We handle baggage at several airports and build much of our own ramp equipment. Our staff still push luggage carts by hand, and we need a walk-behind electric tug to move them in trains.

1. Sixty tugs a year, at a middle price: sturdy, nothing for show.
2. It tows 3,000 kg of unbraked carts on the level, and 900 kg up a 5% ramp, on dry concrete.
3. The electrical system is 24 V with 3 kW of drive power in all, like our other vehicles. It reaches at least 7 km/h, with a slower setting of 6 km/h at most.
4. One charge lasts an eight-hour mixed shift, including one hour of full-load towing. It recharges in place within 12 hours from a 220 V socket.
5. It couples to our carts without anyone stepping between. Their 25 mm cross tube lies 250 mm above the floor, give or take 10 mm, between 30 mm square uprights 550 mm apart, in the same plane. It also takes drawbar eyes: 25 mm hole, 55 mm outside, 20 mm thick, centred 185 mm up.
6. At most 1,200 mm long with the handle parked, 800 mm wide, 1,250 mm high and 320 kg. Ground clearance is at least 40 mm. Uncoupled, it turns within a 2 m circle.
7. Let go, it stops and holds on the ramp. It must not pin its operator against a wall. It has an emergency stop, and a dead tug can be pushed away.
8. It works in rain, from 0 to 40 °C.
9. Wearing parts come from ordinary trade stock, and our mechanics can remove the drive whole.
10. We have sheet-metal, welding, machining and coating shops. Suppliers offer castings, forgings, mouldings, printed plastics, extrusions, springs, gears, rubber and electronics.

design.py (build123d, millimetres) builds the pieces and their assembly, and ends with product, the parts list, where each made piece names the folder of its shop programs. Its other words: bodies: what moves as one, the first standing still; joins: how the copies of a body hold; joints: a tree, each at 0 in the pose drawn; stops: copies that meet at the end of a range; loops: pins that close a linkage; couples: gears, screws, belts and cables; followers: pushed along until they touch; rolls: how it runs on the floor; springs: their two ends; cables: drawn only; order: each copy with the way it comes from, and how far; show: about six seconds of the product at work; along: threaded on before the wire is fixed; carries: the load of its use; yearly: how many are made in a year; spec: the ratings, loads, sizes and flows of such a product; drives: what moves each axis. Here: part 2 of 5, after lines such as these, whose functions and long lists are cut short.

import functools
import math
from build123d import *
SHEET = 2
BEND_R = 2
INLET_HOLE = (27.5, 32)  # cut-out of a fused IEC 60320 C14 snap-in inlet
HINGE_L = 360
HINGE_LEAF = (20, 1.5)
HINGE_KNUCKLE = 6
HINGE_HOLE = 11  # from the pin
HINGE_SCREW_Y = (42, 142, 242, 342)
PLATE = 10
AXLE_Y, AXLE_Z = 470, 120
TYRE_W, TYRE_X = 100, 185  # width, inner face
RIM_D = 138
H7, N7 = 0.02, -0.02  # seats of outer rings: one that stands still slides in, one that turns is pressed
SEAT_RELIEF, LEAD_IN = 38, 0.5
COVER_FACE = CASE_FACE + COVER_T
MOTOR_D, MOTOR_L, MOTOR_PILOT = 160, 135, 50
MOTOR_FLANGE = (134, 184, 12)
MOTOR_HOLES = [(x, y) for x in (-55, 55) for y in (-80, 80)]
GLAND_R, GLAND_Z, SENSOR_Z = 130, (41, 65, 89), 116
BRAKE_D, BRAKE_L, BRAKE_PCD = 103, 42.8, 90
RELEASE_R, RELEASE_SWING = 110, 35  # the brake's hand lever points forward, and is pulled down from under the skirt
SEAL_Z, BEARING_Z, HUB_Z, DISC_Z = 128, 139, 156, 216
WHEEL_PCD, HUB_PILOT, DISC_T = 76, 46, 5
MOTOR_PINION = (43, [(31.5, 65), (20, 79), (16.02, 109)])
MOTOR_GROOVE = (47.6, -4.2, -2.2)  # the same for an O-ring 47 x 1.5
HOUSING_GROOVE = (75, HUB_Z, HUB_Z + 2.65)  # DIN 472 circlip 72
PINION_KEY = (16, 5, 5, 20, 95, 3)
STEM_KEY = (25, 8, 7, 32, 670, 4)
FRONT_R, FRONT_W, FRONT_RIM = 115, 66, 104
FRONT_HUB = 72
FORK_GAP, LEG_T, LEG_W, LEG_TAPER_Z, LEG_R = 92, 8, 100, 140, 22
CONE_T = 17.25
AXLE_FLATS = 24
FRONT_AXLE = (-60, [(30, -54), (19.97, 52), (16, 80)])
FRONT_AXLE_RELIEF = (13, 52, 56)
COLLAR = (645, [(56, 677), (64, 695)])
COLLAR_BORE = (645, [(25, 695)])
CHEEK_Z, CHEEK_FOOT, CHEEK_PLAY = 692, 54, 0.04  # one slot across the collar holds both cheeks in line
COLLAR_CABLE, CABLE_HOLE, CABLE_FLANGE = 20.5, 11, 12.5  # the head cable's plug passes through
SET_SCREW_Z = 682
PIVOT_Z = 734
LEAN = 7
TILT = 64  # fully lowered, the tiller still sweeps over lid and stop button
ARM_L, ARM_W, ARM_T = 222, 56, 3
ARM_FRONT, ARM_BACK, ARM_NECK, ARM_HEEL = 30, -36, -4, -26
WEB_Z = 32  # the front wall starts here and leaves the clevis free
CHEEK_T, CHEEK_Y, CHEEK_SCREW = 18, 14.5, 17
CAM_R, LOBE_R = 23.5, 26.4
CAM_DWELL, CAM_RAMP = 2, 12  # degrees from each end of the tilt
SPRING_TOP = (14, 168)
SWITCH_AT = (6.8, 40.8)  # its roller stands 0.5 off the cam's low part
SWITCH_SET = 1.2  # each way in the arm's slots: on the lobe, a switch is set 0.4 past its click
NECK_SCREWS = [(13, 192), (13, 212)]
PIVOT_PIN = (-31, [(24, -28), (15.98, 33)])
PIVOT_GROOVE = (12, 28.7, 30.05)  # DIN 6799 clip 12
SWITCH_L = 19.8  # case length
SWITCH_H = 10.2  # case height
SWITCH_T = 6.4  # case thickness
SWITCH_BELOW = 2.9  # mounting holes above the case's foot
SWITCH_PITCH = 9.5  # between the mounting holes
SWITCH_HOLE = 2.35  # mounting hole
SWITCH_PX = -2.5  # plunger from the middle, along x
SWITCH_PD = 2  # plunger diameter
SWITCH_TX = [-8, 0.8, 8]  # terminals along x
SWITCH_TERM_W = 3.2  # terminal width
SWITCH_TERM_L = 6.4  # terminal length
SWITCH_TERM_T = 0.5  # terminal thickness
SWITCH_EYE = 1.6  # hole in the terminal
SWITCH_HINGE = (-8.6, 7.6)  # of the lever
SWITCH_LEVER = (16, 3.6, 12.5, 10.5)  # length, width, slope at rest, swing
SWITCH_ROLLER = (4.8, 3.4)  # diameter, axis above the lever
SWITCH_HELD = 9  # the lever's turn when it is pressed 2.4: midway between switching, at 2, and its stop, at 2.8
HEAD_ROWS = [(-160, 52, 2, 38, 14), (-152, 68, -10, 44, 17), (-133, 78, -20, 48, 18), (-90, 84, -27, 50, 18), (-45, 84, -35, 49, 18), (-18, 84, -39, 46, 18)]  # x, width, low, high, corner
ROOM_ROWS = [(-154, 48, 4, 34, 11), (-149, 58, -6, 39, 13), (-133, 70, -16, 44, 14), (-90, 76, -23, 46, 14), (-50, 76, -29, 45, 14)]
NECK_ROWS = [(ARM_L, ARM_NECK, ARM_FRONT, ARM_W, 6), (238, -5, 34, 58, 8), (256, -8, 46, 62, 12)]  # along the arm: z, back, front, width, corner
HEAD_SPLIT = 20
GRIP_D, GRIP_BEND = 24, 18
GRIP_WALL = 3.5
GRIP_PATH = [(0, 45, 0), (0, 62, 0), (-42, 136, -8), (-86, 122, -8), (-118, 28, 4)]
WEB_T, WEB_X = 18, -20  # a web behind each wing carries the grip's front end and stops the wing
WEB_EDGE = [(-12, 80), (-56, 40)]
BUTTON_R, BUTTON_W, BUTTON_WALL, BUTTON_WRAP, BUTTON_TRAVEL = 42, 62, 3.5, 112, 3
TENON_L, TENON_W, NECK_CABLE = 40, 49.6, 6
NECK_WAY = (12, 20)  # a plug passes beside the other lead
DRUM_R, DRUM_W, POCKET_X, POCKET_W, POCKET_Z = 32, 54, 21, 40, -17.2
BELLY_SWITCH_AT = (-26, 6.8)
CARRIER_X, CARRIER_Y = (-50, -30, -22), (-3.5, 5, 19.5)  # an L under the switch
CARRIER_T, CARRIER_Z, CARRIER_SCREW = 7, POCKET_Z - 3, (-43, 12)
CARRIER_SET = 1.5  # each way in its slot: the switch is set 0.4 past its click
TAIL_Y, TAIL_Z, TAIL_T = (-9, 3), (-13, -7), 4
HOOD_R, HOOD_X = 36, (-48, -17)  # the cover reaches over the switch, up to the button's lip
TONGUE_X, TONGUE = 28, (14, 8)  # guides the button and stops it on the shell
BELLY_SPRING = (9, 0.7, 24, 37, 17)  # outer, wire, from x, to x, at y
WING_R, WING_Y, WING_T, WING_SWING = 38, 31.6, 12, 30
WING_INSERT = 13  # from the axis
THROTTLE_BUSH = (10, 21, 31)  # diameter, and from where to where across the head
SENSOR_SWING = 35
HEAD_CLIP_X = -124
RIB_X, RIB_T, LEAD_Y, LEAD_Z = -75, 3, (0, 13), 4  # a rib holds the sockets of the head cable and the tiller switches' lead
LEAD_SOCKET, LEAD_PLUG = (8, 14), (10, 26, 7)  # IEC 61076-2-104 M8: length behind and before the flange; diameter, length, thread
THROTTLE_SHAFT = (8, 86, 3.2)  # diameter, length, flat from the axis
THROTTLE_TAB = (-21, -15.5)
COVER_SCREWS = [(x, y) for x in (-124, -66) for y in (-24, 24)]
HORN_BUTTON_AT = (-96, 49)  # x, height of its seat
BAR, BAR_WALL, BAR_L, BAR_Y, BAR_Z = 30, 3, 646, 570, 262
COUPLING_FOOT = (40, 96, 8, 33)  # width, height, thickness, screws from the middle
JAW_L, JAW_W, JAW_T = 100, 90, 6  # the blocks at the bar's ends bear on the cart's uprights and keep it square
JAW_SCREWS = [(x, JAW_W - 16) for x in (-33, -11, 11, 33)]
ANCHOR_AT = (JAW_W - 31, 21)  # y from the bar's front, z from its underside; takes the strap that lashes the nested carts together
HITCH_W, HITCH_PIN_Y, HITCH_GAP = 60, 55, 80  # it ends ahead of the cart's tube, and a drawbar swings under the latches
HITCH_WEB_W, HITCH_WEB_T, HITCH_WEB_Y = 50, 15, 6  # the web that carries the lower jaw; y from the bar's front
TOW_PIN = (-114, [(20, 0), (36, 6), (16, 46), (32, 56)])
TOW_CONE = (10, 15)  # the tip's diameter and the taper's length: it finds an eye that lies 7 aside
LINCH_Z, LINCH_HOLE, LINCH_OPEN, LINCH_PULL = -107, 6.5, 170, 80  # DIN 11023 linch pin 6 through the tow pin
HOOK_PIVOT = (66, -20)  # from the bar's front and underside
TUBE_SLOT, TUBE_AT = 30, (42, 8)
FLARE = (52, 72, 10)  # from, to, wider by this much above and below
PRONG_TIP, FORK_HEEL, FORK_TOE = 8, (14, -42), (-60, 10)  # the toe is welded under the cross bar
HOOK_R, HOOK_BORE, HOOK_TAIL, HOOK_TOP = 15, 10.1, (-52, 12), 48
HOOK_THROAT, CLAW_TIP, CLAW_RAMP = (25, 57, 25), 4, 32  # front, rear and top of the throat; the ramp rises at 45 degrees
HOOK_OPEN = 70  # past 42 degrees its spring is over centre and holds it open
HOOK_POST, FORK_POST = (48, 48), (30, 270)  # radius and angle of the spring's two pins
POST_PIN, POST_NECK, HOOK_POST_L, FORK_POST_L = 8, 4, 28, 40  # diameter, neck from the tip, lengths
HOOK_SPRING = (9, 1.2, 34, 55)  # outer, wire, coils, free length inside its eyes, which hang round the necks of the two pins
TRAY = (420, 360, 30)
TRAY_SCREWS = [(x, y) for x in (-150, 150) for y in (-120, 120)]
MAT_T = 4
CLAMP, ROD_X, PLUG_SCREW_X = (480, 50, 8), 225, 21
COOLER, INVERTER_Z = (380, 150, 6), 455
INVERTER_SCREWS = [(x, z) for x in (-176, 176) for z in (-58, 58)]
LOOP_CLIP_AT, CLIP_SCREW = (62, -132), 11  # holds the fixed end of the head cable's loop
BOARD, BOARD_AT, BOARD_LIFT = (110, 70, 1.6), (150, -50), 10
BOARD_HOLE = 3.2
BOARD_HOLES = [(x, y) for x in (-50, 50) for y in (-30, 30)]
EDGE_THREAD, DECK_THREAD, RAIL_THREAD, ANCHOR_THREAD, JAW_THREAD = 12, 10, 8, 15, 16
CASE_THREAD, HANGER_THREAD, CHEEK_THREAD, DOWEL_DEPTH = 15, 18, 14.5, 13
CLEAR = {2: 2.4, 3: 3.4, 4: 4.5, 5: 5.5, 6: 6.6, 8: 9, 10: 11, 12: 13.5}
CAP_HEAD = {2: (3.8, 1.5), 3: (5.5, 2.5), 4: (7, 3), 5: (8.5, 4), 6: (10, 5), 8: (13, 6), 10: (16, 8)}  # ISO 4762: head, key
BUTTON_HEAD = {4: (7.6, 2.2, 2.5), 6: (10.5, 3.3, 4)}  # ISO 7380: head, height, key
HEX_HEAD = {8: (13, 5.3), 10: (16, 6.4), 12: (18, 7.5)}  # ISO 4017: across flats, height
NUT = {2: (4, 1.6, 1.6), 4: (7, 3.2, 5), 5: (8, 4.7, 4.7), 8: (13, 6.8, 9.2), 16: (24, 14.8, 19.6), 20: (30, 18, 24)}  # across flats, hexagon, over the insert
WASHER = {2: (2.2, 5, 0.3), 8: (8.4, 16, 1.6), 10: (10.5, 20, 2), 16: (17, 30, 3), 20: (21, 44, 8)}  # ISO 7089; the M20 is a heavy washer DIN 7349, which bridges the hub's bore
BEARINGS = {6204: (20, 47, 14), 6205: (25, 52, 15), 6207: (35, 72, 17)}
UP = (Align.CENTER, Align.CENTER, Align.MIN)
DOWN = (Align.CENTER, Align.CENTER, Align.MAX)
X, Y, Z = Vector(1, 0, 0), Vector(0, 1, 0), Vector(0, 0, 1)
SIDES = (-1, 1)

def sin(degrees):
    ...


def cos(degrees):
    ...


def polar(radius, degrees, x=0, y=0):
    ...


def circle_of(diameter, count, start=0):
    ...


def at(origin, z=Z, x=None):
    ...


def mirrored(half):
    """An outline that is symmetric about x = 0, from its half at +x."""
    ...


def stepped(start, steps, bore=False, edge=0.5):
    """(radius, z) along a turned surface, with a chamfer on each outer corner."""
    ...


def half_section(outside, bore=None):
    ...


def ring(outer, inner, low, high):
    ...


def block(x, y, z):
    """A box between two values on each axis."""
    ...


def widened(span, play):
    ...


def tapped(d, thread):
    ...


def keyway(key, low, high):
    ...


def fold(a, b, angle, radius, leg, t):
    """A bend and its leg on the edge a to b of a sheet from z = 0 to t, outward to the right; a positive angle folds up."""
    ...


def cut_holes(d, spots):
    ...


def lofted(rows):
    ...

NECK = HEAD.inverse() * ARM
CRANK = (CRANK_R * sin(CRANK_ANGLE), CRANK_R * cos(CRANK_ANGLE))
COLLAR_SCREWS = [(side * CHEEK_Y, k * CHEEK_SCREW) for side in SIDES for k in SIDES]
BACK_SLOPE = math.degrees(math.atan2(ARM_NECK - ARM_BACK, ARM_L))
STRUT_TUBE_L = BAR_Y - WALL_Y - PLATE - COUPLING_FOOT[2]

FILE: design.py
def make_front_axle():
    with BuildPart() as axle:
        revolve(half_section(FRONT_AXLE), Axis.Z)
        add(ring(18, *FRONT_AXLE_RELIEF), mode=Mode.SUBTRACT)
        for side in SIDES:
            with Locations((0, side * (AXLE_FLATS / 2 + 5), FRONT_AXLE[0])):
                Box(40, 10, FRONT_AXLE[1][0][1] - FRONT_AXLE[0], align=UP, mode=Mode.SUBTRACT)
    return axle.part


def spacer_turned(length):
    return (0, [(28, length)]), (0, [(20.2, length)])


WHEEL_SPACER_L, BEARING_SPACER_L = (FORK_GAP - FRONT_HUB) / 2, FRONT_HUB - 2 * BEARINGS[6204][2]


def make_wheel_spacer():
    with BuildPart() as spacer:
        revolve(half_section(*spacer_turned(WHEEL_SPACER_L)), Axis.Z)
    return spacer.part


def make_bearing_spacer():
    with BuildPart() as spacer:
        revolve(half_section(*spacer_turned(BEARING_SPACER_L)), Axis.Z)
    return spacer.part


def make_steering_collar():
    d, top = COLLAR[1][-1]
    with BuildPart() as collar:
        revolve(half_section(COLLAR, COLLAR_BORE), Axis.Z)
        add(keyway(STEM_KEY, COLLAR[0], top), mode=Mode.SUBTRACT)
        with Locations((0, 0, CHEEK_Z)):
            Box(2 * d, CHEEK_FOOT + CHEEK_PLAY, top - CHEEK_Z, align=UP, mode=Mode.SUBTRACT)
        with Locations(*[(x, y, CHEEK_Z) for x, y in COLLAR_SCREWS]):
            Hole(CLEAR[6] / 2)
        with Locations((0, COLLAR_CABLE, CHEEK_Z)):
            Hole(CABLE_HOLE / 2)
        with Locations(at((0, 0, SET_SCREW_Z), X)):
            Cylinder(4, 40, align=UP, mode=Mode.SUBTRACT)
    return collar.part


# Tiller
def cheek_outline():
    """Its round top is the cam that the tiller switches read, raised where driving is allowed; a ledge behind and a nose in front stop the arm."""
    base, ankle, half = CHEEK_Z - PIVOT_Z, COLLAR[1][-1][1] + 2 - PIVOT_Z, CHEEK_FOOT / 2
    heel = Vector(ARM_BACK, 0).rotate(Axis.Z, -LEAN)
    reach = -ARM_BACK * cos(BACK_SLOPE) - math.sqrt(CAM_R**2 - (ARM_BACK * sin(BACK_SLOPE)) ** 2)
    ledge = [heel + Vector(polar(run, -LEAN - BACK_SLOPE)) for run in (reach, -3)]
    nose = [Vector(x, WEB_Z).rotate(Axis.Z, -LEAN - TILT) for x in (ARM_FRONT + 4, ARM_FRONT - 9)]
    back, front = -ledge[0].get_angle(Y), 116
    rise, fall = LEAN + CAM_DWELL, LEAN + TILT - CAM_DWELL

    def cam(radius, from_upright):
        return polar(radius, 90 - from_upright)

    with BuildSketch() as outline:
        with BuildLine():
            Polyline(*ledge, (ledge[1].X, -12), (-half, ankle), (-half, base), (half, base), (half, ankle), *nose, cam(CAM_R, front))
            for radius, first, last in ((CAM_R, back, rise), (LOBE_R, rise + CAM_RAMP, fall - CAM_RAMP), (CAM_R, fall, front)):
                CenterArc((0, 0), radius, 90 - last, last - first)
            Line(cam(CAM_R, rise), cam(LOBE_R, rise + CAM_RAMP))
            Line(cam(LOBE_R, fall - CAM_RAMP), cam(CAM_R, fall))
        make_face()
        hollows = [Vector(cam(CAM_R, a)) for a in (back, rise, fall, front)]
        fillet([v for v in outline.vertices() if any((Vector(v) - h).length < 0.01 for h in hollows)], 4.5)
        fillet([v for v in outline.vertices() if abs(v.Y - ankle) < 0.01], 4.5)
        chamfer(outline.vertices().group_by(Axis.Y)[0], LEAD_IN)
    return outline.sketch


CHEEK_REAMED = [(18, (0, 0)), (8, CRANK)]  # flanged bush 16 x 18, ISO 2338 pin 8
CHEEK_SCREWS = [at((k * CHEEK_SCREW, CHEEK_Z - PIVOT_Z, CHEEK_T / 2), -Y) for k in SIDES]


def make_clevis_cheek():
    with BuildPart() as cheek:
        extrude(cheek_outline(), amount=CHEEK_T, dir=Z)
        for d, spot in CHEEK_REAMED:
            with Locations((*spot, CHEEK_T)):
                Hole(d / 2)
        with Locations(*CHEEK_SCREWS):
            add(tapped(6, CHEEK_THREAD), mode=Mode.SUBTRACT)
    return cheek.part


SWITCH_SCREWS = [(SWITCH_AT[0] + k * SWITCH_PITCH / 2, SWITCH_AT[1]) for k in SIDES]
ARM_REAMED = [(16, [(0, 0)]), (8, [SPRING_TOP])]


def make_tiller_arm():
    cheek = ARM_FRONT - 2 * ARM_T
    with BuildPart() as arm:
        with BuildSketch(Plane.XY.offset(ARM_HEEL)):
            with Locations((ARM_FRONT, 0)):
                RectangleRounded(100, ARM_W, 2 * ARM_T, align=(Align.MAX, Align.CENTER))
            with Locations((ARM_FRONT - ARM_T, 0)):
                RectangleRounded(100, ARM_W - 2 * ARM_T, ARM_T, align=(Align.MAX, Align.CENTER), mode=Mode.SUBTRACT)
        extrude(amount=ARM_L - ARM_HEEL)
        with BuildSketch(Plane.XZ) as side:
            Polygon((ARM_FRONT + 1, ARM_L), (ARM_NECK, ARM_L), (ARM_BACK, 0), (ARM_BACK, ARM_HEEL), (cheek, ARM_HEEL), (cheek, WEB_Z), (ARM_FRONT + 1, WEB_Z), align=None)
            fillet(side.vertices().group_by(Axis.Y)[0], 16)
            for d, spots in (*ARM_REAMED, (CLEAR[6], NECK_SCREWS)):
                add(cut_holes(d, spots), mode=Mode.SUBTRACT)
            with Locations(*SWITCH_SCREWS):
                SlotCenterToCenter(2 * SWITCH_SET, ARM_T, rotation=90, mode=Mode.SUBTRACT)
        extrude(amount=ARM_W, both=True, mode=Mode.INTERSECT)
    return arm.part


def make_arm_back():
    with BuildPart() as back:
        Box(math.hypot(ARM_L, ARM_NECK - ARM_BACK) - 1, ARM_W - 2 * ARM_T, ARM_T, align=(Align.MIN, Align.CENTER, Align.MIN))
    return back.part


def grooved_pin(turned, groove):
    with BuildPart() as pin:
        revolve(half_section(turned), Axis.Z)
        add(ring(turned[1][0][0], *groove), mode=Mode.SUBTRACT)
    return pin.part


def make_pivot_pin():
    return grooved_pin(PIVOT_PIN, PIVOT_GROOVE)


# Control head
def across(x=0, y=0, z=0):
    return at((x, y, z), Y, X)


@functools.cache
def head_body():
    with BuildPart() as body:
        add(lofted(HEAD_ROWS))
        with Locations(across(-BUTTON_TRAVEL)):
            Cylinder(BUTTON_R + 1, 100, mode=Mode.SUBTRACT)
    return body.part


def head_posts(low, high):
    with BuildPart() as posts:
        with Locations(*[(x, y, low) for x, y in COVER_SCREWS]):
            Cylinder(5.5, high - low, align=UP)
    return posts.part


def grip_loop(d, corners):
    with BuildPart() as loop:
        with BuildLine() as path:
            FilletPolyline(*corners, radius=GRIP_BEND)
        with BuildSketch(Plane(corners[0], z_dir=path.wire() % 0)):
            Circle(d / 2)
        sweep(path=path.wire())
    return loop.part


def make_head_shell():
    grip = grip_loop(GRIP_D, GRIP_PATH)
    hollow = grip_loop(GRIP_D - 2 * GRIP_WALL, [(Vector(GRIP_PATH[1]) * 4 + Vector(GRIP_PATH[2])) / 5, *GRIP_PATH[2:]])
    with BuildPart() as neck:
        for z, back, front, width, corner in NECK_ROWS:
            with BuildSketch(Plane.XY.offset(z)):
                with Locations(((back + front) / 2, 0)):
                    RectangleRounded(front - back, width, corner)
        loft()
        with BuildSketch(Plane.XY.offset(ARM_L)):
            with Locations((NECK_SCREWS[0][0], 0)):
                RectangleRounded(ARM_FRONT - ARM_NECK - 2 * ARM_T - 0.6, TENON_W, 4)
        extrude(amount=-TENON_L)
        with Locations(*[at((x, side * TENON_W / 2, z), Y * side) for x, z in NECK_SCREWS for side in SIDES]):
            Cylinder(3.5, 10, align=DOWN, mode=Mode.SUBTRACT)  # for M6 inserts
    with BuildPart() as cable_way:
        with BuildSketch(Plane.XY.offset(ARM_L - TENON_L)):
            with Locations((NECK_CABLE, 0)):
                SlotOverall(NECK_WAY[1], NECK_WAY[0], rotation=90)
        extrude(amount=85)
        with Locations((NECK_CABLE, 0, ARM_L - TENON_L)):
            Box(10, NECK_WAY[1], TENON_L, align=(Align.MAX, Align.CENTER, Align.MIN))
    with BuildPart() as room:
        add(lofted(ROOM_ROWS))
        add(head_posts(-40, HEAD_SPLIT + 1), mode=Mode.SUBTRACT)
        add(block((RIB_X - RIB_T, RIB_X), (LEAD_Y[0] - 8, LEAD_Y[1] + 8), (-40, LEAD_Z + 7)), mode=Mode.SUBTRACT)
        add(block((HEAD_CLIP_X - 5, HEAD_CLIP_X + 5), (-CLIP_SCREW - 5, 4), (-40, LEAD_Z - CLIP_CABLE)), mode=Mode.SUBTRACT)
    with BuildPart() as web:
        with BuildSketch():
            Polygon((WEB_X, POCKET_W / 2), (WEB_X, GRIP_PATH[0][1]), (-4, GRIP_PATH[0][1]), (-4, GRIP_PATH[1][1]), *WEB_EDGE, (WEB_EDGE[1][0], POCKET_W / 2), align=None)
        extrude(amount=WEB_T / 2, both=True)
        fillet([edge for edge in web.edges() if edge.length > 50], 6)
    spring_d, _, spring_x, _, spring_y = BELLY_SPRING
    with BuildPart() as shell:
        add(head_body())
        with Locations(across()):
            Cylinder(DRUM_R, DRUM_W)
        add(block((-48, 0), (-DRUM_W / 2, DRUM_W / 2), (-28, HEAD_SPLIT)))
        add(neck.part.moved(NECK))
        add([grip, grip.mirror(Plane.XZ)])
        add([web.part, web.part.mirror(Plane.XZ)])
        add([hollow, hollow.mirror(Plane.XZ)], mode=Mode.SUBTRACT)
        split(bisect_by=Plane.XY.offset(HEAD_SPLIT), keep=Keep.BOTTOM)
        add(room.part, mode=Mode.SUBTRACT)
        add(block((-56, POCKET_X), (-POCKET_W / 2, POCKET_W / 2), (POCKET_Z, HEAD_SPLIT)), mode=Mode.SUBTRACT)
        add(cable_way.part.moved(NECK), mode=Mode.SUBTRACT)
        with Locations(across(y=-DRUM_W / 2)):
            Cylinder(THROTTLE_SHAFT[0] / 2 + 0.4, 160, align=UP, mode=Mode.SUBTRACT)  # the shaft goes in through the far grip
        with Locations(*[at((0, side * THROTTLE_BUSH[1], 0), Y * side) for side in SIDES]):
            Cylinder(THROTTLE_BUSH[0] / 2 + 0.1, 10, align=UP, mode=Mode.SUBTRACT)
        add(block((POCKET_X - 1, BUTTON_R), widened(TAIL_Y, 0.6), widened(TAIL_Z, 0.6)), mode=Mode.SUBTRACT)
        add(block(widened(CARRIER_X, CARRIER_SET + 0.5), widened(CARRIER_Y, 0.3), (CARRIER_Z, POCKET_Z + 1)), mode=Mode.SUBTRACT)
        with Locations(*[at((RIB_X, y, LEAD_Z), X) for y in LEAD_Y]):
            Cylinder(4.2, RIB_T, align=DOWN, mode=Mode.SUBTRACT)
        with Locations(at((TONGUE_X - BUTTON_TRAVEL, 0, 0), X, Y)):
            Box(TONGUE[0] + 1.2, TONGUE[1] + 0.6, 20, align=UP, mode=Mode.SUBTRACT)
        with Locations((HEAD_CLIP_X, -CLIP_SCREW, LEAD_Z - CLIP_CABLE)):
            Cylinder(1.4, 9, align=DOWN, mode=Mode.SUBTRACT)
        with Locations(*[at((spring_x, side * spring_y, 0), X) for side in SIDES]):
            Cylinder(spring_d / 2 + 0.4, 20, align=UP, mode=Mode.SUBTRACT)
        with Locations(*[(x, y, HEAD_SPLIT) for x, y in COVER_SCREWS]):
            Cylinder(1.4, 14, align=DOWN, mode=Mode.SUBTRACT)
        with Locations((*THROTTLE_TAB, POCKET_Z), (*CARRIER_SCREW, CARRIER_Z)):
            Cylinder(1.15, 8, align=DOWN, mode=Mode.SUBTRACT)
    return shell.part


BELLY_SCREWS = [(BELLY_SWITCH_AT[0], BELLY_SWITCH_AT[1] + k * SWITCH_PITCH / 2) for k in SIDES]


def make_switch_carrier():
    (rear, step, front), (inner, waist, outer) = CARRIER_X, CARRIER_Y
    with BuildPart() as carrier:
        with BuildSketch():
            Polygon((rear, waist), (step, waist), (step, inner), (front, inner), (front, outer), (rear, outer), align=None)
            fillet(vertices(), 1)
            add(cut_holes(1.7, BELLY_SCREWS), mode=Mode.SUBTRACT)
            with Locations(CARRIER_SCREW):
                SlotCenterToCenter(2 * CARRIER_SET, 3.2, mode=Mode.SUBTRACT)
        extrude(amount=CARRIER_T)
    return carrier.part


def make_head_cover():
    horn_x, seat = HORN_BUTTON_AT
    with BuildPart() as room:
        add(lofted(ROOM_ROWS))
        add(head_posts(HEAD_SPLIT - 1, 60), mode=Mode.SUBTRACT)
        with Locations((horn_x, 0, seat - 5)):
            Cylinder(13, 10, align=UP, mode=Mode.SUBTRACT)
    with BuildPart() as hood:
        with Locations(across()):
            Cylinder(HOOD_R, DRUM_W)
        add(block(HOOD_X, (-DRUM_W / 2, DRUM_W / 2), (0, HEAD_SPLIT + 4)))
        split(bisect_by=Plane.YZ.offset(HOOD_X[1]), keep=Keep.BOTTOM)
    with BuildPart() as cover:
        add(head_body())
        add(hood.part)
        split(bisect_by=Plane.XY.offset(HEAD_SPLIT), keep=Keep.TOP)
        add(room.part, mode=Mode.SUBTRACT)
        with Locations(*[(x, y, HEAD_SPLIT + 5) for x, y in COVER_SCREWS]):
            Cylinder(3.7, 40, align=UP, mode=Mode.SUBTRACT)
            Cylinder(2, 5, align=DOWN, mode=Mode.SUBTRACT)
        with Locations((horn_x, 0, seat)):
            Cylinder(10, 5, align=UP, mode=Mode.SUBTRACT)
            Cylinder(8.15, 6, align=DOWN, mode=Mode.SUBTRACT)
    return cover.part


def roller_top(turn):
    """How far a switch's roller stands above its holes, with the lever pressed by this angle."""
    (reach, _, lift, _), (roller, rise) = SWITCH_LEVER, SWITCH_ROLLER
    return SWITCH_HINGE[1] + reach * sin(lift - turn) + rise * cos(lift - turn) + roller / 2


def make_belly_button():
    tab = BELLY_SWITCH_AT[0] - roller_top(SWITCH_HELD)
    inner = BUTTON_R - BUTTON_WALL
    spring_d, wire, _, seat, spring_y = BELLY_SPRING
    with BuildPart() as button:
        with BuildSketch(Plane.XZ):
            with BuildLine():
                CenterArc((0, 0), BUTTON_R, -BUTTON_WRAP, 2 * BUTTON_WRAP)
                Line(polar(BUTTON_R, BUTTON_WRAP), polar(BUTTON_R, -BUTTON_WRAP))
            make_face()
        extrude(amount=BUTTON_W / 2, both=True)
        fillet(button.edges().filter_by(GeomType.CIRCLE), 3)
        with Locations(across()):
            Cylinder(inner, BUTTON_W - 2 * BUTTON_WALL, mode=Mode.SUBTRACT)
        with BuildSketch(Plane.XZ):
            with Locations(((BUTTON_TRAVEL + 1) / 2, 0)):
                SlotOverall(THROTTLE_BUSH[0] + BUTTON_TRAVEL + 1, THROTTLE_BUSH[0] + 0.6)  # rides on the throttle's bushes
        extrude(amount=BUTTON_W, both=True, mode=Mode.SUBTRACT)
        add(block((tab, inner), (TAIL_Y[0], TAIL_Y[0] + TAIL_T), TAIL_Z))
        add(block((tab - TAIL_T, tab), TAIL_Y, TAIL_Z))
        with Locations(at((TONGUE_X, 0, 0), X, Y)):
            Box(*TONGUE, inner - TONGUE_X + 1, align=UP)
        with Locations(*[at((seat, side * spring_y, 0), X) for side in SIDES]):
            Cylinder(spring_d / 2 + 1, 3, align=UP)
            Cylinder(spring_d / 2 - wire - 0.4, 4, align=DOWN)
    return button.part


def shaft_section(play):
    d, _, flat = THROTTLE_SHAFT
    with BuildSketch() as section:
        Circle(d / 2 + play)
        with Locations((flat + play, 0)):
            Rectangle(d, d, align=(Align.MIN, Align.CENTER), mode=Mode.SUBTRACT)
    return section.sketch


def make_throttle_wing():
    with BuildPart() as wing:
        Cylinder(WING_R, WING_T, align=UP)
        fillet(wing.edges().group_by(Axis.Z)[-1], 4)
        with BuildSketch(Plane.XY.offset(WING_T - 1)):
            with Locations(*[Rot(0, 0, side * 65) * Pos(26, 0) for side in SIDES]):
                SlotOverall(16, 6)  # thumb paddles
        extrude(amount=13)
        fillet(wing.edges().group_by(Axis.Z)[-1], 2.5)
        extrude(shaft_section(0.1), amount=WING_T, mode=Mode.SUBTRACT)
        with BuildSketch():
            flank = [Vector(x, WEB_T / 2).rotate(Axis.Z, -WING_SWING) for x in (0, -2 * WING_R)]  # meets the web at full swing
            Polygon(*flank, *((p.X, -p.Y) for p in reversed(flank)), align=None)
            Circle(-WEB_X - 1.5, mode=Mode.SUBTRACT)
        extrude(amount=WING_T, mode=Mode.SUBTRACT)
        with Locations(at((0, 0, WING_T / 2), X)):
            Cylinder(CLEAR[4] / 2, WING_R, align=UP, mode=Mode.SUBTRACT)
            with Locations((0, 0, WING_INSERT)):
                Cylinder(2.5, 7, align=DOWN, mode=Mode.SUBTRACT)  # for an M4 insert
                Cylinder(3, WING_R, align=UP, mode=Mode.SUBTRACT)
    return wing.part


def make_throttle_shaft():
    with BuildPart() as shaft:
        extrude(shaft_section(0), amount=THROTTLE_SHAFT[1] / 2, both=True)
    return shaft.part


def make_belly_spring():
    d, wire, start, end, _ = BELLY_SPRING
    return ring(d, d - 2 * wire, 0, end - start)


# Coupling
def square_tube(length):
    with BuildPart() as tube:
        with BuildSketch():
            RectangleRounded(BAR, BAR, 1.5 * BAR_WALL)
            RectangleRounded(BAR - 2 * BAR_WALL, BAR - 2 * BAR_WALL, 0.5 * BAR_WALL, mode=Mode.SUBTRACT)
        extrude(amount=length)
    return tube.part


def make_cross_bar():
    return square_tube(BAR_L)


def make_coupling_strut():
    return square_tube(STRUT_TUBE_L)


def make_coupling_foot():
    width, height, thick, screws = COUPLING_FOOT
    with BuildPart() as foot:
        with BuildSketch():
            RectangleRounded(width, height, 6)
            add(cut_holes(CLEAR[10], [(0, -screws), (0, screws)]), mode=Mode.SUBTRACT)
            Circle(4, mode=Mode.SUBTRACT)  # vents the strut
        extrude(amount=thick)
    return foot.part


def make_jaw_plate():
    with BuildPart() as plate:
        with BuildSketch():
            RectangleRounded(JAW_L, JAW_W, 4, align=(Align.CENTER, Align.MIN))
            add(cut_holes(CLEAR[8], JAW_SCREWS), mode=Mode.SUBTRACT)
        extrude(amount=JAW_T)
    return plate.part


JAW_BLOCK_Y = (JAW_W - 40, JAW_W)
ANCHORS = [at((side * JAW_L / 2, *ANCHOR_AT), X * side) for side in SIDES]


def make_jaw_block():
    with BuildPart() as jaw:
        add(block((-JAW_L / 2, JAW_L / 2), JAW_BLOCK_Y, (0, BAR)))
        with Locations(*[(x, y, BAR) for x, y in JAW_SCREWS]):
            add(tapped(8, JAW_THREAD), mode=Mode.SUBTRACT)
        with Locations(*ANCHORS):
            add(tapped(8, ANCHOR_THREAD), mode=Mode.SUBTRACT)
    return jaw.part


def make_jaw_fork():
    """It guides the cart's tube in, keeps it from rising or dropping, and takes the train's push when the tug brakes."""
    (seat, middle), (start, mouth, flare), (heel, low), (toe, toe_h) = TUBE_AT, FLARE, FORK_HEEL, FORK_TOE
    behind, under, top = BAR - HOOK_PIVOT[0], -HOOK_PIVOT[1], BAR - HOOK_PIVOT[1]
    upper, lower = ([(x, middle + k * (TUBE_SLOT / 2 + out)) for x, out in ((seat, 0), (start, 0), (mouth, flare), (mouth, flare + PRONG_TIP))] for k in (1, -1))
    with BuildPart() as fork:
        with BuildSketch() as outline:
            with BuildLine():
                Polyline(*upper, (heel, top), (behind, top), (behind, under), (toe, under), (toe, under - toe_h), (-heel, low), (heel, low), *reversed(lower))
                CenterArc(TUBE_AT, TUBE_SLOT / 2, 90, 180)
            make_face()
            fillet(outline.vertices().group_by(Axis.X)[-1], 2)
            fillet(outline.vertices().group_by(Axis.Y)[0], 10)
            add(cut_holes(8, [(0, 0)]), mode=Mode.SUBTRACT)
            add(cut_holes(POST_PIN, [polar(*FORK_POST)]), mode=Mode.SUBTRACT)
        extrude(amount=PLATE)
    return fork.part


def make_jaw_hook():
    """Shut, its tail lies under the cross bar; open, its back leans on the bar."""
    (front, rear, top), (tail, tail_h) = HOOK_THROAT, HOOK_TAIL
    under, behind, nose = -HOOK_PIVOT[1], BAR - HOOK_PIVOT[0], rear + CLAW_TIP + CLAW_RAMP
    back = [Vector(behind, under + z).rotate(Axis.Z, -HOOK_OPEN) for z in (22, 8)]
    with BuildPart() as hook:
        with BuildSketch() as outline:
            with BuildLine():
                Polyline(polar(HOOK_R, -45), (front, 4), (front, top), (rear, top), (rear, 0), (rear + CLAW_TIP, 0), (nose, CLAW_RAMP), (nose, CLAW_RAMP + PRONG_TIP), (rear, HOOK_TOP),
                         *back, (-under, under), (tail, under), (tail, under - tail_h), polar(HOOK_R, 225))
                CenterArc((0, 0), HOOK_R, 225, 90)
            make_face()
            fillet([v for v in outline.vertices() if abs(v.Y - top) < 0.01], 5)
            fillet([v for v in outline.vertices() if v.X > rear + 1 or v.X < tail + 1], 2)
            Circle(HOOK_BORE / 2, mode=Mode.SUBTRACT)
            add(cut_holes(POST_PIN, [polar(*HOOK_POST)]), mode=Mode.SUBTRACT)
        extrude(amount=PLATE)
    return hook.part


HOOK_SPRING_L = math.dist(polar(*HOOK_POST), polar(*FORK_POST)) - POST_PIN


def make_hook_spring():
    d, wire, _, _ = HOOK_SPRING
    return ring(d, d - 2 * wire, 0, HOOK_SPRING_L)


def make_hitch_jaw():
    with BuildPart() as jaw:
        with BuildSketch():
            Rectangle(HITCH_W, HITCH_PIN_Y, align=(Align.CENTER, Align.MAX))
            Circle(HITCH_W / 2)
            Circle(TOW_PIN[1][0][0] / 2 + 0.4, mode=Mode.SUBTRACT)
        extrude(amount=PLATE)
    return jaw.part


def make_hitch_web():
    with BuildPart() as web:
        Box(HITCH_WEB_W, HITCH_GAP, HITCH_WEB_T, align=UP)
    return web.part


def tow_pin_profile(steps):
    start, (tip, taper) = TOW_PIN[0], TOW_CONE
    return [(tip / 2, start - taper), (steps[0][0] / 2, start), *stepped(start, steps)[2:]]


def make_tow_pin():
    profile = tow_pin_profile(TOW_PIN[1])
    with BuildPart() as pin:
        with BuildSketch(Plane.XZ):
            Polygon(*profile, (0, profile[-1][1]), (0, profile[0][1]), align=None)
        revolve(axis=Axis.Z)
        with Locations(at((0, 0, LINCH_Z), X)):
            Cylinder(LINCH_HOLE / 2, 30, mode=Mode.SUBTRACT)
    return pin.part


# Batteries and electrics
def make_battery_tray():
    set_back = SHEET + BEND_R
    x, y, leg = TRAY[0] / 2 - set_back, TRAY[1] / 2 - set_back, TRAY[2] - set_back
    with BuildPart() as tray:
        with BuildSketch():
            Rectangle(2 * x, 2 * y)
            with Locations(*[(i * x, k * y) for i in SIDES for k in SIDES]):
                Rectangle(8, 8, mode=Mode.SUBTRACT)  # corner reliefs, which also drain it
            add(cut_holes(CLEAR[6], TRAY_SCREWS), mode=Mode.SUBTRACT)
        extrude(amount=SHEET)
        for k in SIDES:
            add(fold((-k * (x - 4), -k * y), (k * (x - 4), -k * y), 90, BEND_R, leg, SHEET))
            add(fold((k * x, -k * (y - 4)), (k * x, k * (y - 4)), 90, BEND_R, leg, SHEET))
    return tray.part


def make_battery_mat():
    with BuildPart() as mat:
        with BuildSketch():
            RectangleRounded(TRAY[0] - 10, TRAY[1] - 10, 8)
            add(cut_holes(14, TRAY_SCREWS), mode=Mode.SUBTRACT)
        extrude(amount=MAT_T)
    return mat.part


PLUG_SCREWS = [(side * PLUG_SCREW_X, 0) for side in SIDES]


def make_battery_clamp():
    with BuildPart() as clamp:
        with BuildSketch():
            RectangleRounded(*CLAMP[:2], 8)
            add(cut_holes(CLEAR[8], [(side * ROD_X, 0) for side in SIDES]), mode=Mode.SUBTRACT)
            add(cut_holes(5, PLUG_SCREWS), mode=Mode.SUBTRACT)
        extrude(amount=CLAMP[2])
    return clamp.part


def make_cooling_plate():
    with BuildPart() as plate:
        with BuildSketch():
            RectangleRounded(*COOLER[:2], 5)
            add(cut_holes(CLEAR[6], INVERTER_SCREWS), mode=Mode.SUBTRACT)
        extrude(amount=COOLER[2])
    return plate.part


def make_interlock_board():
    with BuildPart() as board:
        with BuildSketch():
            Rectangle(*BOARD[:2])
            add(cut_holes(BOARD_HOLE, BOARD_HOLES), mode=Mode.SUBTRACT)
        extrude(amount=BOARD[2])
    return board.part

# Standard parts
def shank(d, length):
    with BuildPart() as part:
        Cylinder(d / 2, length, align=DOWN)
        chamfer(part.edges().sort_by(Axis.Z)[0], min(0.6, d / 8))
    return part.part


def hexagon(across_flats, low, high):
    with BuildPart() as part:
        with BuildSketch(Plane.XY.offset(low)):
            RegularPolygon(across_flats / 2, 6, major_radius=False)
        extrude(amount=high - low)
    return part.part


def make_cap_screw(d, length):
    head, key = CAP_HEAD[d]
    with BuildPart() as screw:
        Cylinder(head / 2, d, align=UP)
        chamfer(screw.edges().sort_by(Axis.Z)[-1], d / 10)
        add(hexagon(key, 0.45 * d, d), mode=Mode.SUBTRACT)
        add(shank(d, length))
    return screw.part


def domed_head(head, height):
    with BuildPart() as dome:
        with BuildSketch(Plane.XZ):
            with BuildLine():
                Polyline((0.26 * head, height), (0, height), (0, 0), (head / 2, 0), (head / 2, 0.2 * height))
                RadiusArc((head / 2, 0.2 * height), (0.26 * head, height), -0.6 * head)
            make_face()
        revolve(axis=Axis.Z)
    return dome.part


def make_button_screw(d, length):
    head, height, key = BUTTON_HEAD[d]
    with BuildPart() as screw:
        add(domed_head(head, height))
        add(hexagon(key, 0.35 * height, height), mode=Mode.SUBTRACT)
        add(shank(d, length))
    return screw.part


def make_tapping_screw(d, length):
    with BuildPart() as screw:
        add(domed_head(1.89 * d, 0.83 * d))
        for turn in (0, 90):
            with Locations(Location((0, 0, 0.83 * d), (0, 0, turn))):
                Box(0.8 * d, 0.2 * d, 0.45 * d, align=DOWN, mode=Mode.SUBTRACT)
        Cylinder(d / 2, length - 0.8 * d, align=DOWN)
        with Locations((0, 0, -length)):
            Cone(d / 10, d / 2, 0.8 * d, align=UP)
    return screw.part


def make_countersunk_screw(d, length):
    with BuildPart() as screw:
        Cone(d / 2, 1.12 * d, 0.62 * d, align=DOWN)
        add(shank(d, length))
        add(hexagon(0.625 * d, -0.45 * d, 0), mode=Mode.SUBTRACT)
    return screw.part


def chamfered_hexagon(flats, height):
    with BuildPart() as part:
        add(hexagon(flats, 0, height))
        Cone(flats / 2 + 1.7 * height, flats / 2 - 0.3, height, align=UP, mode=Mode.INTERSECT)
    return part.part


def make_hex_bolt(d, length):
    with BuildPart() as bolt:
        add(chamfered_hexagon(*HEX_HEAD[d]))
        add(shank(d, length))
    return bolt.part


def make_nut(d):
    flats, height, over = NUT[d]
    with BuildPart() as nut:
        add(chamfered_hexagon(flats, height))
        if over > height:
            with Locations((0, 0, height)):
                Cone(0.47 * flats, 0.4 * flats, over - height, align=UP)
        Cylinder(d / 2, over, align=UP, mode=Mode.SUBTRACT)
    return nut.part


def make_washer(d):
    bore, outside, thick = WASHER[d]
    return ring(outside, bore, 0, thick)


def make_set_screw(d, length):
    with BuildPart() as screw:
        add(shank(d, length))
        add(hexagon(d / 2, -0.6 * d, 0), mode=Mode.SUBTRACT)
    return screw.part


def make_dowel(d, length):
    with BuildPart() as pin:
        Cylinder(d / 2, length, align=UP)
        chamfer(pin.edges().filter_by(GeomType.CIRCLE), d / 10)
    return pin.part


def make_spring_post(length):
    with BuildPart() as pin:
        add(make_dowel(POST_PIN, length))
        with Locations((0, 0, 1)):
            Cylinder(POST_PIN / 2 + 0.03, PLATE - 2, align=UP)  # the ridges beside its grooves
        add(ring(POST_PIN + 1, 0.7 * POST_PIN, length - POST_NECK - 1, length - POST_NECK + 1), mode=Mode.SUBTRACT)
    return pin.part


def make_shoulder_screw(d, length, thread, thread_l, head, head_l):
    with BuildPart() as screw:
        Cylinder(d / 2 - 0.01, length, align=UP)
        with Locations((0, 0, length)):
            Cylinder(head / 2, head_l, align=UP)
        add(hexagon(d / 2, length + 0.4 * head_l, length + head_l), mode=Mode.SUBTRACT)
        add(shank(thread, thread_l))
    return screw.part


def make_e_clip(groove, outside, thick):
    with BuildPart() as clip:
        add(ring(outside, groove, 0, thick))
        add(block((0, outside), (-0.42 * groove, 0.42 * groove), (0, thick)), mode=Mode.SUBTRACT)
    return clip.part


def make_bore_circlip():
    with BuildPart() as clip:
        add(ring(HOUSING_GROOVE[0], 63, 0, 2.5))
        add(block((0, 40), (-8, 8), (0, 2.5)), mode=Mode.SUBTRACT)
        with Locations((31.9, -12, 0), (31.9, 12, 0)):
            Cylinder(1.2, 2.5, align=UP, mode=Mode.SUBTRACT)
    return clip.part


def make_key(key):
    _, width, height, length, _, _ = key
    with BuildPart() as part:
        with BuildSketch(Plane.YZ):
            SlotOverall(length, width, rotation=90)
        extrude(amount=height)
    return part.part


def key_place(key):
    return Pos(key[0] / 2 - key[5], 0, key[4])


def bearing_land(number):
    bore, outside, _ = BEARINGS[number]
    return bore + 0.32 * (outside - bore)


def make_inner_ring(number):
    bore, _, width = BEARINGS[number]
    with BuildPart() as inner:
        add(ring(bearing_land(number), bore, 0, width))
        chamfer(inner.edges().filter_by(GeomType.CIRCLE).group_by(SortBy.RADIUS)[0], 0.5)
        add(ring(bearing_land(number) + 1, bearing_land(number) - 3, 0.3 * width, 0.7 * width), mode=Mode.SUBTRACT)  # raceway
    return inner.part


def make_outer_ring(number):
    _, outside, width = BEARINGS[number]
    with BuildPart() as outer:
        add(ring(outside, outside - 7, 0, width))
        chamfer(outer.edges().filter_by(GeomType.CIRCLE).group_by(SortBy.RADIUS)[-1], 0.5)
        add(ring(outside - 6, bearing_land(number) + 0.1, 0.3, width - 0.3))  # seals
        add(ring(outside - 6, bearing_land(number) - 2.9, 0.3 * width + 0.05, 0.7 * width - 0.05))  # balls
    return outer.part


def make_steering_cup():
    with BuildPart() as cup:
        with BuildSketch(Plane.XZ):
            Polygon((24.8, 0), (30.4, 0), (31, 0.6), (31, 14), (28.25, 14), align=None)
        revolve(axis=Axis.Z)
    return cup.part


def make_steering_cone():
    with BuildPart() as cone:
        with BuildSketch(Plane.XZ):
            Polygon((15, 1.25), (19, 1.25), (19, 2.5), (25.4, 2.5), (28.1, 13.5), (21.5, 15), (21.5, CONE_T), (15.6, CONE_T), (15, CONE_T - 0.6), align=None)  # ring and rollers
        revolve(axis=Axis.Z)
    return cone.part


def make_shaft_nut():
    with BuildPart() as nut:
        add(ring(45, 30, 0, 7))
        with PolarLocations(22.5, 4):
            Box(4, 5, 14, mode=Mode.SUBTRACT)
    return nut.part


def make_shaft_seal():
    with BuildPart() as seal:
        with BuildSketch(Plane.XZ):
            Polygon((31, 7), (31, 0), (29, 0), (29, 5), (23, 5), (23, 1), (20, 1), (20, 2.5), (21.5, 7), align=None)
        revolve(axis=Axis.Z)
    return seal.part


def make_flanged_bush(outside, bore, length, flange, flange_t):
    with BuildPart() as bush:
        add(ring(flange, bore, 0, flange_t))
        add(ring(outside, bore, flange_t - length, 0))
    return bush.part


def make_o_ring(bore, cord):
    with BuildPart() as o_ring:
        Torus((bore + cord) / 2, cord / 2)
    return o_ring.part


def make_breather():
    with BuildPart() as breather:
        add(shank(12, 10))
        Cylinder(5, 2, align=UP)
        add(hexagon(17, 2, 8))
        with Locations((0, 0, 8)):
            Cylinder(7, 6, align=UP)  # sintered filter
            Cylinder(2, 18, align=DOWN, mode=Mode.SUBTRACT)
    return breather.part


LINCH_PIN_D = 6  # pin diameter
LINCH_PIN_L = 42  # length under the head
LINCH_PIN_HEAD = 10.5  # head diameter
LINCH_PIN_TALL = 9  # head height
LINCH_PIN_RING = 48  # ring, outside diameter
LINCH_PIN_WIRE = 3.4  # ring wire


def make_linch_pin_pin():
    with BuildPart() as pin:
        with Locations((0, 0, LINCH_PIN_TALL / 2)):
            Cylinder(LINCH_PIN_HEAD / 2, LINCH_PIN_TALL)
        fillet(pin.edges().filter_by(GeomType.CIRCLE).sort_by(Axis.Z)[-1], 0.25 * LINCH_PIN_HEAD)
        with Locations((0, 0, -LINCH_PIN_L / 2)):
            Cylinder(LINCH_PIN_D / 2, LINCH_PIN_L)
        chamfer(pin.edges().filter_by(GeomType.CIRCLE).sort_by(Axis.Z)[0], 0.6 * LINCH_PIN_D, 0.25 * LINCH_PIN_D)  # the tapered tip
        with Locations(Location((0, 0, LINCH_PIN_TALL / 2), (0, 90, 0))):
            Cylinder(LINCH_PIN_WIRE / 2 + 0.15, LINCH_PIN_HEAD + 1, mode=Mode.SUBTRACT)  # the ring's ends turn in this hole
    return pin.part


def make_linch_pin_ring():
    r = (LINCH_PIN_RING - LINCH_PIN_WIRE) / 2
    out = (LINCH_PIN_HEAD + LINCH_PIN_WIRE) / 2
    down = math.sqrt(r * r - out * out)  # from the hole to the ring's middle
    lean = math.asin((LINCH_PIN_D + LINCH_PIN_WIRE + 0.1) / 2 / (down + r))  # closed, the ring rests on the pin's side
    with BuildPart() as ring:
        with BuildLine(Plane.XZ) as path:  # the two ends are bent straight into the head
            Line((0.5, 0), (out, 0))
            ThreePointArc((out, 0), (0, -down - r), (-out, 0))
            Line((-out, 0), (-0.5, 0))
            fillet([v for v in path.vertices() if abs(v.X) > 1], 1.5 * LINCH_PIN_WIRE)
        with BuildSketch(Plane((0.5, 0, 0), z_dir=(1, 0, 0))):
            Circle(LINCH_PIN_WIRE / 2)
        sweep(path=path.wires()[0])
    return Pos(0, 0, LINCH_PIN_TALL / 2) * Rot(math.degrees(lean), 0, 0) * ring.part


CLIP_CABLE, CLIP_LEGS = 4.2, 2.6  # heights of the cable's axis and of the screw's seat


def make_cable_clip():
    with BuildPart() as clip:
        with BuildSketch(Plane.XZ):
            Rectangle(CLIP_SCREW + 5, CLIP_LEGS, align=(Align.MIN, Align.MIN))
            with Locations((0, CLIP_CABLE)):
                Circle(CLIP_CABLE)
                Circle(3, mode=Mode.SUBTRACT)
        extrude(amount=5, both=True)
        with Locations((CLIP_SCREW, 0)):
            Cylinder(2.2, 10, mode=Mode.SUBTRACT)
    return clip.part


def make_standoff(d, flats, length):
    with BuildPart() as post:
        add(hexagon(flats, 0, length))
        add(shank(d, 2 * d))
        with Locations((0, 0, length)):
            Cylinder(d / 2, 2.2 * d, align=DOWN, mode=Mode.SUBTRACT)
    return post.part


def make_tube_plug():
    with BuildPart() as plug:
        with BuildSketch():
            RectangleRounded(BAR, BAR, 1.5 * BAR_WALL)
        extrude(amount=3)
        with BuildSketch():
            RectangleRounded(BAR - 2 * BAR_WALL, BAR - 2 * BAR_WALL, BAR_WALL)
        extrude(amount=-12)
    return plug.part


# Bought units
def tyre(radius, width, seat, flange, shoulder):
    with BuildPart() as part:
        with BuildSketch(Plane.XZ) as section:
            with Locations((seat / 2, 0)):
                Rectangle(radius - seat / 2, width, align=(Align.MIN, Align.CENTER))
            fillet(section.vertices().group_by(Axis.X)[-1], shoulder)
            for side in SIDES:
                with Locations((flange / 2, side * width / 2)):
                    Rectangle(flange, 12, align=(Align.MAX, Align.CENTER), mode=Mode.SUBTRACT)
        revolve(axis=Axis.Z)
    return part.part


def rim_barrel(width, seat, flange):
    with BuildPart() as barrel:
        with BuildSketch(Plane.XZ) as section:
            half = [(flange / 2, width / 2 - 6), (flange / 2, width / 2 - 2), (seat / 2 - 4, width / 2 - 2)]
            Polygon((seat / 2, width / 2 - 6), *half, *((r, -z) for r, z in reversed(half)), (seat / 2, 6 - width / 2), align=None)
            fillet(section.vertices().group_by(Axis.X)[0], 6)
        revolve(axis=Axis.Z)
    return barrel.part


TYRE_MID = TYRE_X + TYRE_W / 2


def make_rear_tyre():
    return tyre(AXLE_Z, TYRE_W, RIM_D - 16, RIM_D, 28)


def make_rear_rim():
    with BuildPart() as rim:
        add(rim_barrel(TYRE_W, RIM_D - 16, RIM_D))
        with BuildSketch(Plane.XY.offset(DISC_Z - TYRE_MID)):
            Circle(RIM_D / 2 - 10)
            Circle(HUB_PILOT / 2, mode=Mode.SUBTRACT)
            add(cut_holes(CLEAR[12], circle_of(WHEEL_PCD, 4, 45)), mode=Mode.SUBTRACT)
        extrude(amount=DISC_T)
    return rim.part


def make_front_tyre():
    return tyre(FRONT_R, FRONT_W, FRONT_RIM - 14, FRONT_RIM, 30)


def make_front_rim():
    _, seat, width = BEARINGS[6204]
    with BuildPart() as rim:
        add(rim_barrel(FRONT_W, FRONT_RIM - 14, FRONT_RIM))
        Cylinder(FRONT_RIM / 2 - 9, 8)
        Cylinder(28, FRONT_HUB)
        Cylinder(20.5, FRONT_HUB, mode=Mode.SUBTRACT)
        for side in SIDES:
            with Locations((0, 0, side * (FRONT_HUB - width) / 2)):
                Cylinder((seat + N7) / 2, width, mode=Mode.SUBTRACT)
    return rim.part


BRAKE_SCREWS = circle_of(BRAKE_PCD, 3)


def make_motor_stator():
    with BuildPart() as stator:
        with BuildSketch():
            RectangleRounded(*MOTOR_FLANGE)
            add(cut_holes(CLEAR[8], MOTOR_HOLES), mode=Mode.SUBTRACT)
        extrude(amount=12)
        Cylinder(MOTOR_PILOT / 2 - 0.02, 5, align=DOWN)
        add(ring(MOTOR_PILOT, *MOTOR_GROOVE), mode=Mode.SUBTRACT)
        with BuildSketch(Plane.XZ):
            radius = MOTOR_D / 2
            Polygon((0, 12), (radius, 12), (radius, 26), (radius - 2, 26), (radius - 2, 108), (radius, 108), (radius, MOTOR_L - 6), (radius - 6, MOTOR_L), (0, MOTOR_L), align=None)
        revolve(axis=Axis.Z)
        add(block((60, GLAND_R - 12), (-36, 36), (27, 103)))  # terminal box
        with Locations(*[at((GLAND_R, 0, z), X) for z in GLAND_Z]):
            Cylinder(8, 12, align=DOWN)
        with Locations(at((MOTOR_D / 2 + 2, 0, SENSOR_Z), X)):
            Cylinder(10, 10, align=DOWN)
            Cylinder(6, 40, align=DOWN, mode=Mode.SUBTRACT)
        add(ring(90, 1, 14, MOTOR_L - 13), mode=Mode.SUBTRACT)
        with Locations((0, 0, -5)):
            Cylinder(15.02, MOTOR_L + 5, align=UP, mode=Mode.SUBTRACT)
        with Locations(*[(x, y, MOTOR_L) for x, y in BRAKE_SCREWS]):
            Cylinder(2.5, 10, align=DOWN, mode=Mode.SUBTRACT)
    return stator.part


def make_motor_rotor():
    nose, socket = MOTOR_PINION[1][1][1] - COVER_FACE, MOTOR_PINION[1][2][1] - COVER_FACE + 2
    with BuildPart() as rotor:
        revolve(half_section((nose, [(30, 14.05), (40, 26), (89, 104), (40, 112), (84, 120), (40, MOTOR_L - 13.05), (30, MOTOR_L - 1), (14, MOTOR_L + 26)])), Axis.Z)  # cage and encoder wheel
        with Locations((0, 0, nose)):
            Cylinder(PINION_KEY[0] / 2, socket - nose, align=UP, mode=Mode.SUBTRACT)
        add(keyway(PINION_KEY, nose, socket), mode=Mode.SUBTRACT)
        add(block((0, 9), (-2.5, 2.5), (MOTOR_L + 2, MOTOR_L + 20)))  # the brake's key
    return rotor.part


def make_speed_encoder():
    with BuildPart() as sensor:
        Cylinder(6, 38.5, align=DOWN)
        add(hexagon(14, 0, 6))
        Cylinder(4.5, 16, align=UP)
    return sensor.part


def make_brake_body():
    with BuildPart() as body:
        add(ring(BRAKE_D, 31, 13.2, BRAKE_L))  # coil and springs
        add(ring(BRAKE_D - 1, 31, 7, 13))  # armature
        add(ring(37, 30, 33, 36), mode=Mode.SUBTRACT)  # keeps the release lever
        with Locations(*BRAKE_SCREWS):
            Cylinder(4.5, 14, align=UP)
            Cylinder(2.65, BRAKE_L, align=UP, mode=Mode.SUBTRACT)
    return body.part


def make_brake_lever():
    """Turned down, its cam draws the armature off and latches; its switch breaks the coil's lead, so that the tug can't drive."""
    with BuildPart() as lever:
        with BuildSketch(Plane.XY.offset(BRAKE_L + 0.2)):
            Circle(20)
            with Locations((RELEASE_R / 2, 0)):
                SlotCenterToCenter(RELEASE_R, 14)
        extrude(amount=4)
        with Locations((0, 0, 33.1)):
            Cylinder(15.45, 11, align=UP)
            Cylinder(18.4, 2.8, align=UP)
        with Locations((RELEASE_R, 0, BRAKE_L + 1)):
            Cylinder(6, 32, align=DOWN)  # handle
    return lever.part


def make_brake_disc():
    with BuildPart() as disc:
        add(ring(79, 14, 0, 7))
        add(ring(30, 14, 0, 20))
        add(block((0, 9.3), (-2.5, 2.5), (0, 20)), mode=Mode.SUBTRACT)
    return disc.part


def strut_eye(x, toward):
    with BuildPart() as eye:
        with BuildSketch():
            with Locations((x, 0)):
                Circle(7.5)
                with Locations((toward * 10, 0)):
                    Rectangle(20, 10)
                Circle(4.05, mode=Mode.SUBTRACT)
        extrude(amount=5, both=True)
    return eye.part


def make_gas_spring_tube(length, stroke):
    mouth = length - stroke - 24
    with BuildPart() as tube:
        with Locations(at((18, 0, 0), X)):
            Cylinder(7.5, mouth - 18, align=UP)
        add(strut_eye(0, 1))
        with Locations(at((mouth, 0, 0), X)):
            Cylinder(3.05, 10, align=DOWN, mode=Mode.SUBTRACT)
        with Locations(at((mouth - 10, 0, 0), X)):
            Cylinder(6.05, stroke + 6, align=DOWN, mode=Mode.SUBTRACT)
    return tube.part


def make_gas_spring_rod(length, stroke):
    with BuildPart() as rod:
        with Locations(at((length - stroke - 34, 0, 0), X)):
            Cylinder(6, 6, align=DOWN)  # piston
            Cylinder(3, stroke + 15, align=UP)
        add(strut_eye(length, -1))
    return rod.part


def make_switch_case():
    top = SWITCH_H - SWITCH_BELOW
    with BuildPart() as case:
        with Locations((0, top - SWITCH_H / 2, SWITCH_T / 2)):
            Box(SWITCH_L, SWITCH_H, SWITCH_T)
        chamfer(case.edges().filter_by(Axis.Z), 0.4)
        with Locations((-SWITCH_PITCH / 2, 0, SWITCH_T / 2), (SWITCH_PITCH / 2, 0, SWITCH_T / 2)):
            Cylinder(SWITCH_HOLE / 2, SWITCH_T, mode=Mode.SUBTRACT)
        with Locations((SWITCH_PX, top - 1.4, SWITCH_T / 2)):
            Box(SWITCH_PD + 0.9, 2.8, SWITCH_PD + 0.1, mode=Mode.SUBTRACT)  # the plunger's guide
        with Locations((*SWITCH_HINGE, SWITCH_T / 2)):
            Cylinder(0.65, SWITCH_LEVER[1] + 0.2, mode=Mode.SUBTRACT)  # groove for the lever's hinge
        with BuildSketch(Plane.XY.offset(SWITCH_T - 1.2)):
            with Locations((0, top - SWITCH_H / 2)):
                Rectangle(SWITCH_L, SWITCH_H)
                Rectangle(SWITCH_L - 0.4, SWITCH_H - 0.4, mode=Mode.SUBTRACT)
        extrude(amount=0.15, mode=Mode.SUBTRACT)  # joint of case and cover
    return case.part


def make_switch_lever():
    (reach, wide, lift, _), (roller, rise) = SWITCH_LEVER, SWITCH_ROLLER
    under, foot = (SWITCH_PX - SWITCH_HINGE[0]) * math.tan(math.radians(lift)) + SWITCH_HINGE[1] - 0.1, SWITCH_H - SWITCH_BELOW - 1
    with BuildPart() as lever:
        with Locations(Location((*SWITCH_HINGE, SWITCH_T / 2), (0, 0, lift))):
            Cylinder(0.6, wide)  # rolled end, the hinge
            with Locations((reach / 2, 0, 0)):
                Box(reach, 0.3, wide)
            with Locations(*[(reach, rise / 2 + 0.3, side * (wide / 2 - 0.15)) for side in SIDES]):
                Box(2, rise + 0.9, 0.3)  # ears
            with Locations((reach, rise, 0)):
                Cylinder(roller / 2, wide - 0.6)
                Cylinder(0.6, wide + 0.4)
        with Locations(Location((SWITCH_PX, (under + foot) / 2, SWITCH_T / 2), (90, 0, 0))):
            Cylinder(SWITCH_PD / 2, under - foot)  # the plunger, which follows the lever
    return lever.part


def make_switch_terminals():
    with BuildPart() as tabs:
        with Locations(*[(x, -SWITCH_BELOW - SWITCH_TERM_L / 2, SWITCH_T / 2) for x in SWITCH_TX]):
            Box(SWITCH_TERM_T, SWITCH_TERM_L, SWITCH_TERM_W)
        with Locations(*[Location((x, -SWITCH_BELOW - SWITCH_TERM_L + 2.2, SWITCH_T / 2), (0, 90, 0)) for x in SWITCH_TX]):
            Cylinder(SWITCH_EYE / 2, 2, mode=Mode.SUBTRACT)
    return tabs.part


SENSOR_T = 9


def make_throttle_sensor():
    """In the head's frame, its face on y = 0."""
    with BuildPart() as sensor:
        with BuildSketch(Plane.XZ):
            Circle(13)
            with Locations((0, POCKET_Z)):
                Rectangle(16, 10, align=(Align.CENTER, Align.MIN))
                Rectangle(26, 3, align=(Align.MAX, Align.MIN))
        extrude(amount=-SENSOR_T)
        with Locations(across()):
            Cylinder(7.05, SENSOR_T, align=UP, mode=Mode.SUBTRACT)
        with BuildSketch(Plane.XZ.offset(-3)):
            Polygon((0, 0), polar(11.5, -SENSOR_SWING - 15), (12, 0), polar(11.5, SENSOR_SWING + 15), align=None)  # limits the rotor's swing
        extrude(amount=-3, mode=Mode.SUBTRACT)
        with Locations((THROTTLE_TAB[0], SENSOR_T / 2, POCKET_Z)):
            Cylinder(1.65, 3, align=UP, mode=Mode.SUBTRACT)
    return sensor.part


def make_throttle_rotor():
    with BuildPart() as rotor:
        with BuildSketch(Plane.XZ):
            Circle(7)
        extrude(amount=-SENSOR_T)
        with BuildSketch(Plane.XZ.offset(-3.1)):
            Polygon((0, 0), polar(10, -15), polar(10, 15), align=None)
        extrude(amount=-2.8)
        extrude(Plane.XZ * shaft_section(0.03), amount=SENSOR_T, dir=Y, mode=Mode.SUBTRACT)
    return rotor.part


def make_panel_body(d, collar, collar_h, deep):
    """A panel control: collar in front of the panel, threaded barrel and contacts behind it."""
    with BuildPart() as body:
        Cylinder(collar / 2, collar_h, align=UP)
        chamfer(body.edges().sort_by(Axis.Z)[-1], 0.3 * min(collar_h, 4))
        Cylinder(d / 2, deep / 2, align=DOWN)
        Cylinder(d / 2 - 1.5, deep, align=DOWN)
    return body.part


def make_panel_nut(d, outside, height):
    with BuildPart() as nut:
        add(hexagon(outside, -height, 0))
        Cylinder(d / 2, height, align=DOWN, mode=Mode.SUBTRACT)
    return nut.part


def make_lead_socket():
    behind, before = LEAD_SOCKET
    with BuildPart() as socket:
        add(hexagon(10, 0, 3))
        Cylinder(4, behind, align=UP)
        Cylinder(4, before, align=DOWN)
        with Locations((0, 0, -before)):
            Cylinder(2.9, 6, align=UP, mode=Mode.SUBTRACT)
            with Locations((2.6, 0, 0)):
                Box(1.2, 1, 6, align=UP)  # its key
    return socket.part


def make_lead_plug():
    d, length, nut = LEAD_PLUG
    with BuildPart() as plug:
        revolve(half_section((-length, [(d - 2, 6 - length), (d, 0)])), Axis.Z)
        add(ring(8, 5.6, -nut, 0), mode=Mode.SUBTRACT)
        Cylinder(2.8, 1.5, align=DOWN, mode=Mode.SUBTRACT)
        with Locations((2.6, 0, 0)):
            Box(1.6, 1.2, nut, align=DOWN, mode=Mode.SUBTRACT)  # keyway
    return plug.part


def make_stop_body():
    with BuildPart() as body:
        add(make_panel_body(22, 27, 23, 47))
        with Locations((0, 0, 23)):
            Cylinder(6.05, 3, align=DOWN, mode=Mode.SUBTRACT)
            with Locations((0, 0, -3)):
                Cylinder(8.05, 8, align=DOWN, mode=Mode.SUBTRACT)
    return body.part


def make_stop_head():
    with BuildPart() as head:
        with BuildSketch(Plane.XZ):
            with BuildLine():
                Polyline((20, 43), (20, 34), (14, 28), (6, 28), (6, 20), (8, 20), (8, 17), (0, 17), (0, 47))
                RadiusArc((0, 47), (20, 43), 55)
            make_face()
        revolve(axis=Axis.Z)
    return head.part


def make_key_switch():
    with BuildPart() as switch:
        add(make_panel_body(22, 29, 10, 45))
        add(block((-1, 1), (-4, 4), (10, 16)))
        with Locations(at((0, 0, 26), X)):
            Cylinder(11, 4)  # the key's bow
    return switch.part


INLET_BODY, INLET_TAB_Z, BOOT_Z = (INLET_HOLE[0] - 0.4, INLET_HOLE[1] - 0.4, 24), -32, (-50, -11)
INLET_PINS = [(-7, 3), (7, 3), (0, 7)]  # the last is the earth


def make_mains_inlet():
    width, height, deep = INLET_BODY
    with BuildPart() as inlet:
        with BuildSketch():
            RectangleRounded(31, 36, 2)
        extrude(amount=3)
        with BuildSketch():
            RectangleRounded(width, height, 2.3)
        extrude(amount=-deep)
        with BuildSketch(Plane.XY.offset(3)):
            Polygon(*mirrored([(12.3, -3.3), (12.3, 8.3), (7.3, 13.3)]), align=None)
        extrude(amount=-16.5, mode=Mode.SUBTRACT)
        with Locations(*[(x, y, -14) for x, y in INLET_PINS]):
            Box(2, 4, 15.5, align=UP)
        with Locations(*[(x, y, INLET_TAB_Z) for x, y in INLET_PINS]):
            Box(0.8, 6.3, 10, align=UP)
        with BuildSketch(Plane.XZ):
            for side in SIDES:
                Polygon(*[(side * (width / 2 - 0.3), -SHEET - 0.1), (side * (width / 2 - 0.3), -9), (side * (width / 2 + 0.9), -SHEET - 0.1)][::side], align=None)  # snap barbs
        extrude(amount=4, both=True)
        with BuildSketch(Plane.XY.offset(3)):
            with Locations((0, -10.2)):
                Rectangle(24, 8)
                Rectangle(23, 7, mode=Mode.SUBTRACT)  # outline of the fuse drawer
        extrude(amount=-1.5, mode=Mode.SUBTRACT)
    return inlet.part


BOOT_STRETCH = 1.06  # over the inlet's body


def make_inlet_boot():
    (width, height, _), (low, high) = INLET_BODY, BOOT_Z
    with BuildPart() as boot:
        with BuildSketch(Plane.XY.offset(low)):
            RectangleRounded(width + 3, height + 3, 3.8)
        extrude(amount=high - low)
        with BuildSketch(Plane.XY.offset(high)):
            RectangleRounded(width / BOOT_STRETCH, height / BOOT_STRETCH, 2.1)
        extrude(amount=low - high + 1.5, mode=Mode.SUBTRACT)
        with Locations((0, 3, low)):
            Cylinder(6, 2, align=UP, mode=Mode.SUBTRACT)
    return boot.part


def hinge_leaf(side):
    width, thick = HINGE_LEAF
    radius, rolls = HINGE_KNUCKLE / 2, 12
    roll = HINGE_L / rolls
    with BuildPart() as leaf:
        add(block(sorted((side * (radius + 0.2), side * width)), (0, HINGE_L), (-radius, thick - radius)))
        for k in range(side > 0, rolls, 2):
            start, length = k * roll + 0.1, roll - 0.2
            add(block(sorted((0, side * 4)), (start, start + length), (-radius, thick - radius)))
            with Locations(at((0, start, 0), Y)):
                Cylinder(radius, length, align=UP)
        with Locations(at((0, 0.1, 0), Y)):
            Cylinder(1.5 if side < 0 else 1.55, HINGE_L - 0.2, align=UP, mode=Mode.ADD if side < 0 else Mode.SUBTRACT)
        with Locations(*[(side * HINGE_HOLE, y - HINGE_START, 0) for y in HINGE_SCREW_Y]):
            Cylinder(CLEAR[4] / 2, 10, mode=Mode.SUBTRACT)
    return leaf.part


HINGE_START = (HINGE_SCREW_Y[0] + HINGE_SCREW_Y[-1] - HINGE_L) / 2


def make_fixed_leaf():
    return hinge_leaf(-1)


def make_moving_leaf():
    return hinge_leaf(1)
